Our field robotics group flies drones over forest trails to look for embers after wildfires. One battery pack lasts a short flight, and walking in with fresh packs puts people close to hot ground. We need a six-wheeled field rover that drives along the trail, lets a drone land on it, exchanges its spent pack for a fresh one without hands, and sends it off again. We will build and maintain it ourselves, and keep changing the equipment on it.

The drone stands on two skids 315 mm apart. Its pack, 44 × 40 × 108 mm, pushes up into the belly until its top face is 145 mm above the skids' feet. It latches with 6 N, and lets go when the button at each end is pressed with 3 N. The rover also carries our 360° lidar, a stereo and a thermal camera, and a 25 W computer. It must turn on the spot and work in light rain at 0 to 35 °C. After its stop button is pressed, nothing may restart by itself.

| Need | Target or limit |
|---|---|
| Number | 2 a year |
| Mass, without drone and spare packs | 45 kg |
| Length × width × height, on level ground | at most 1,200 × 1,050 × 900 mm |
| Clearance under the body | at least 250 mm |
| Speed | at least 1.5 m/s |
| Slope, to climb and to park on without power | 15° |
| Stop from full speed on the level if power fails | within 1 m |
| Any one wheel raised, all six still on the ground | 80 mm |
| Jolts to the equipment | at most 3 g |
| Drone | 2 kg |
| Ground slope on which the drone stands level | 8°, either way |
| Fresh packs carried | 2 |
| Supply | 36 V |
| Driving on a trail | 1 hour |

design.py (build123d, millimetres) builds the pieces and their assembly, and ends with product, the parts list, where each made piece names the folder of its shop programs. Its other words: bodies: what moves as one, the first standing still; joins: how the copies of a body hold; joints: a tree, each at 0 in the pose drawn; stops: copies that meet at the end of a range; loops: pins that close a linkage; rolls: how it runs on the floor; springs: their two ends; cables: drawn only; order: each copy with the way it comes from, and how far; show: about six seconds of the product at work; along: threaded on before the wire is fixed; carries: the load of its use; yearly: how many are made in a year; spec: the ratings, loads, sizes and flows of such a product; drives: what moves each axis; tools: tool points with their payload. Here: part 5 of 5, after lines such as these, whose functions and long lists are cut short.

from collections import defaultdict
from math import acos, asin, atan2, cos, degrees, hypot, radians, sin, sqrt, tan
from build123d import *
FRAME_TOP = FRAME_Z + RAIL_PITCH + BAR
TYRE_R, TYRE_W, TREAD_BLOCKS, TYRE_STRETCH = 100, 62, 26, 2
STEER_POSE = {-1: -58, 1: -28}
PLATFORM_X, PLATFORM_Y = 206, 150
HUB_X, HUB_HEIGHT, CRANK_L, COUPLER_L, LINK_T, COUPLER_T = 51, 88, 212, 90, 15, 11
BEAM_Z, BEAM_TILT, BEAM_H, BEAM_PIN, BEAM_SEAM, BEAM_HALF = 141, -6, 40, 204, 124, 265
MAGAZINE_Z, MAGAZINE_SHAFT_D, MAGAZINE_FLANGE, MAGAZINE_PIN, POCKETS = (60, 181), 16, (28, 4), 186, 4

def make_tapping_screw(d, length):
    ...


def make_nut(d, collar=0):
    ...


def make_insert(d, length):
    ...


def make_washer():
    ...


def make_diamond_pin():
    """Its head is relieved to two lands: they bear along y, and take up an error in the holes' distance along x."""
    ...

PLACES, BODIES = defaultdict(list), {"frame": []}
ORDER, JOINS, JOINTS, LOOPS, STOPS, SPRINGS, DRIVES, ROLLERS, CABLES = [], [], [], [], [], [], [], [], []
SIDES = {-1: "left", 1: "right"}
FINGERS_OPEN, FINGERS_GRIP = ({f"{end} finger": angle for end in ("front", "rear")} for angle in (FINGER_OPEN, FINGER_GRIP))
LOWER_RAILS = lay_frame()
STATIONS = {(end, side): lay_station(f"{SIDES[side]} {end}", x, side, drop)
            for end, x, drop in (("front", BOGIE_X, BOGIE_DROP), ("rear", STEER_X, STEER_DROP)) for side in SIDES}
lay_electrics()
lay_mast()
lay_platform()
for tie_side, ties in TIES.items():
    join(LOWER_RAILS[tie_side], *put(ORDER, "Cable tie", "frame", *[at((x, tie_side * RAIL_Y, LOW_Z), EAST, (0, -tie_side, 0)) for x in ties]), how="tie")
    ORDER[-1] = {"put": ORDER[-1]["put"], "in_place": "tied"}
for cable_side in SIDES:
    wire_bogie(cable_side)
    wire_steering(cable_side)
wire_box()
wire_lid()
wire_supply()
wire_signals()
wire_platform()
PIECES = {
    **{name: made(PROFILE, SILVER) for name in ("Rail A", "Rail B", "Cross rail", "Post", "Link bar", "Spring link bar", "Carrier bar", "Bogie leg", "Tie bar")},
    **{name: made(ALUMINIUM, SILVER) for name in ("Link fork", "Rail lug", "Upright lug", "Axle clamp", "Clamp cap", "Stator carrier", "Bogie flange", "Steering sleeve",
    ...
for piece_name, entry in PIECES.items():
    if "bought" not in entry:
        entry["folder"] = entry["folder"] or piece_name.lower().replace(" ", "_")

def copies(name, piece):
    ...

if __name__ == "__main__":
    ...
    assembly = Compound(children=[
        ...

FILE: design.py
        *copies("Diamond pin", make_diamond_pin()),  # Diamond pin
        *copies("Insert M5x10", make_insert(5, 10)),  # Insert M5x10
        *copies("Insert M6x10", make_insert(6, 10)),  # Insert M6x10
        *copies("Locknut M12", make_nut(12, 3.6)),  # Locknut M12
        *copies("Locknut M4", make_nut(4, 1.8)),  # Locknut M4
        *copies("Locknut M6", make_nut(6, 1.8)),  # Locknut M6
        *copies("Nut M6", make_nut(6)),  # Nut M6
        *copies("Tapping screw 2.9x9.5", make_tapping_screw(2.9, 9.5)),  # Tapping screw 2.9x9.5
        *copies("Tapping screw 3.5x16", make_tapping_screw(3.5, 16)),  # Tapping screw 3.5x16
        *copies("Tapping screw 3.5x19", make_tapping_screw(3.5, 19)),  # Tapping screw 3.5x19
        *copies("Tapping screw 4.2x19", make_tapping_screw(4.2, 19)),  # Tapping screw 4.2x19
        *copies("Washer M12", make_washer()),  # Washer M12
    ])

RUN, HAND_OVER = 500, 69
STRAIGHT = {f"{SIDES[side]} rear steering": -pose for side, pose in STEER_POSE.items()}
RAISED, LOWERED = ({f"{side} {end} crank": lift + way * BEAM_TILT for side in SIDES.values() for end, way in (("front", 1), ("rear", -1))} for lift in (18, 0.3))  # beams level

product = {
    "name": "Six-wheeled field rover with drone battery swap platform",
    "yearly": 2,  # a research prototype
    "pieces": PIECES,
    "bodies": BODIES,
    "joins": JOINS,
    "joints": JOINTS,
    "loops": LOOPS,
    "stops": STOPS,
    "springs": SPRINGS,
    "drives": DRIVES,
    "rolls": {"along": [-1, 0, 0], "wheels": ROLLERS},
    "tools": [{"on": f"Beam middle-{k + 1}", "at": [PLATFORM_X, side * (PLATFORM_Y + LINK_T / 2), FRAME_TOP + BEAM_Z + BEAM_H / 2], "payload_kg": 1} for k, side in enumerate(SIDES)],
    # 36 V, 65 A at most: battery (80 A) > 70 A fuse > isolator > contactor > the power board's 85 A terminals, on 10 mm2 silicone leads.
    # 36 V, 5 A: isolator > auxiliary fuse > safety relay and computer converter, ahead of the contactor, so the computer stays on.
    #   The stop button's two contacts drop the safety relay, which opens contactor and precharge path, so cutting every drive and applying the wheel brakes;
    #   its signal contact makes the computer drop all commands. Releasing the button starts nothing: the reset button closes the precharge path
    #   (10 ohm into 5 mF), and the contactor follows 0.5 s later.
    # 42 V, 5 A: charge socket > the battery's protected charge port.
    # Power board, on 30 A plugs: 20 A fuses to the left, right and rear dual drivers (2.5 mm2 pairs), 5 A to each steering actuator, 10 A to the servo converter.
    #   Each driver is set to draw 18 A from the rail at most. A wheel takes 10 A in its phases at 5 Nm, and 28 A at 14 Nm for 10 s, which warms its wires by 18 K.
    # Wheels: front and middle on their side's driver, the steered pair on the rear driver; one plugged cable each through the axle, with three phases of 1.5 mm2,
    #   five Hall wires (5 V from the driver) and two for the brake, which the driver's brake output holds open. The motors do the service braking.
    #   Without power the six brakes give up to 300 N: they stop the rover from 2.1 m/s in 0.5 m on the level and 0.9 m down 10 degrees, and hold it on 20 degrees.
    # 12 V, 15 A: servo converter > servo hub board > four crank servos, the magazine servo and two finger servos, one three-wire lead and one resettable fuse each, encoders inside.
    # 12 V, 10 A: computer converter > computer and router; the lidar has 12 V and Ethernet from the computer in one cable. The computer's fan output
    #   runs the fan, which blows along its fins and through the 6 mm over the router, and out at the box's open end: 31 W warm 15 m3/h by 6 K.
    #   Both 12 V leads have plugs of their own kind, which fit no 36 V socket: the servos' an XT90, the computer's a two-pole one.
    # 5 V, USB from the computer: depth camera, thermal camera, bus adapter. The adapter's CAN runs through the three drivers to both steering actuators
    #   (absolute encoders inside), and its servo bus to the hub board. The rear driver's CAN terminal also serves the rear sensor, and feeds it 5 V.
    "cables": CABLES,
    "carries": [{"on": ["Beam middle-1", "Beam middle-2"], "newtons": 20}],  # a landed drone
    "order": ORDER,
    "show": [
        {"move": {**STRAIGHT, **RAISED, **FINGERS_OPEN}, "seconds": 1},
        {"move": {"roll": RUN, **{f"{side} rear wheel": -degrees(RUN / TYRE_R) for side in SIDES.values()}}, "seconds": 1.5},
        {"move": {"magazine": 360 / POCKETS}, "seconds": 0.7},  # a fresh pack comes under the hatch
        {"move": LOWERED, "seconds": 0.7},  # the drone's weight latches it
        {"move": {**RAISED, "right pack": HAND_OVER}, "seconds": 0.7},  # it leaves with the drone
        {"move": {**LOWERED, "right pack": 0}, "seconds": 0.7},  # and comes back spent
        {"move": FINGERS_GRIP, "seconds": 0.4},  # the fingers unlatch it
        {"move": RAISED, "seconds": 0.7},  # and the drone rises without it
    ],
    "spec": {"grams": 45000, "volts": 36},
}
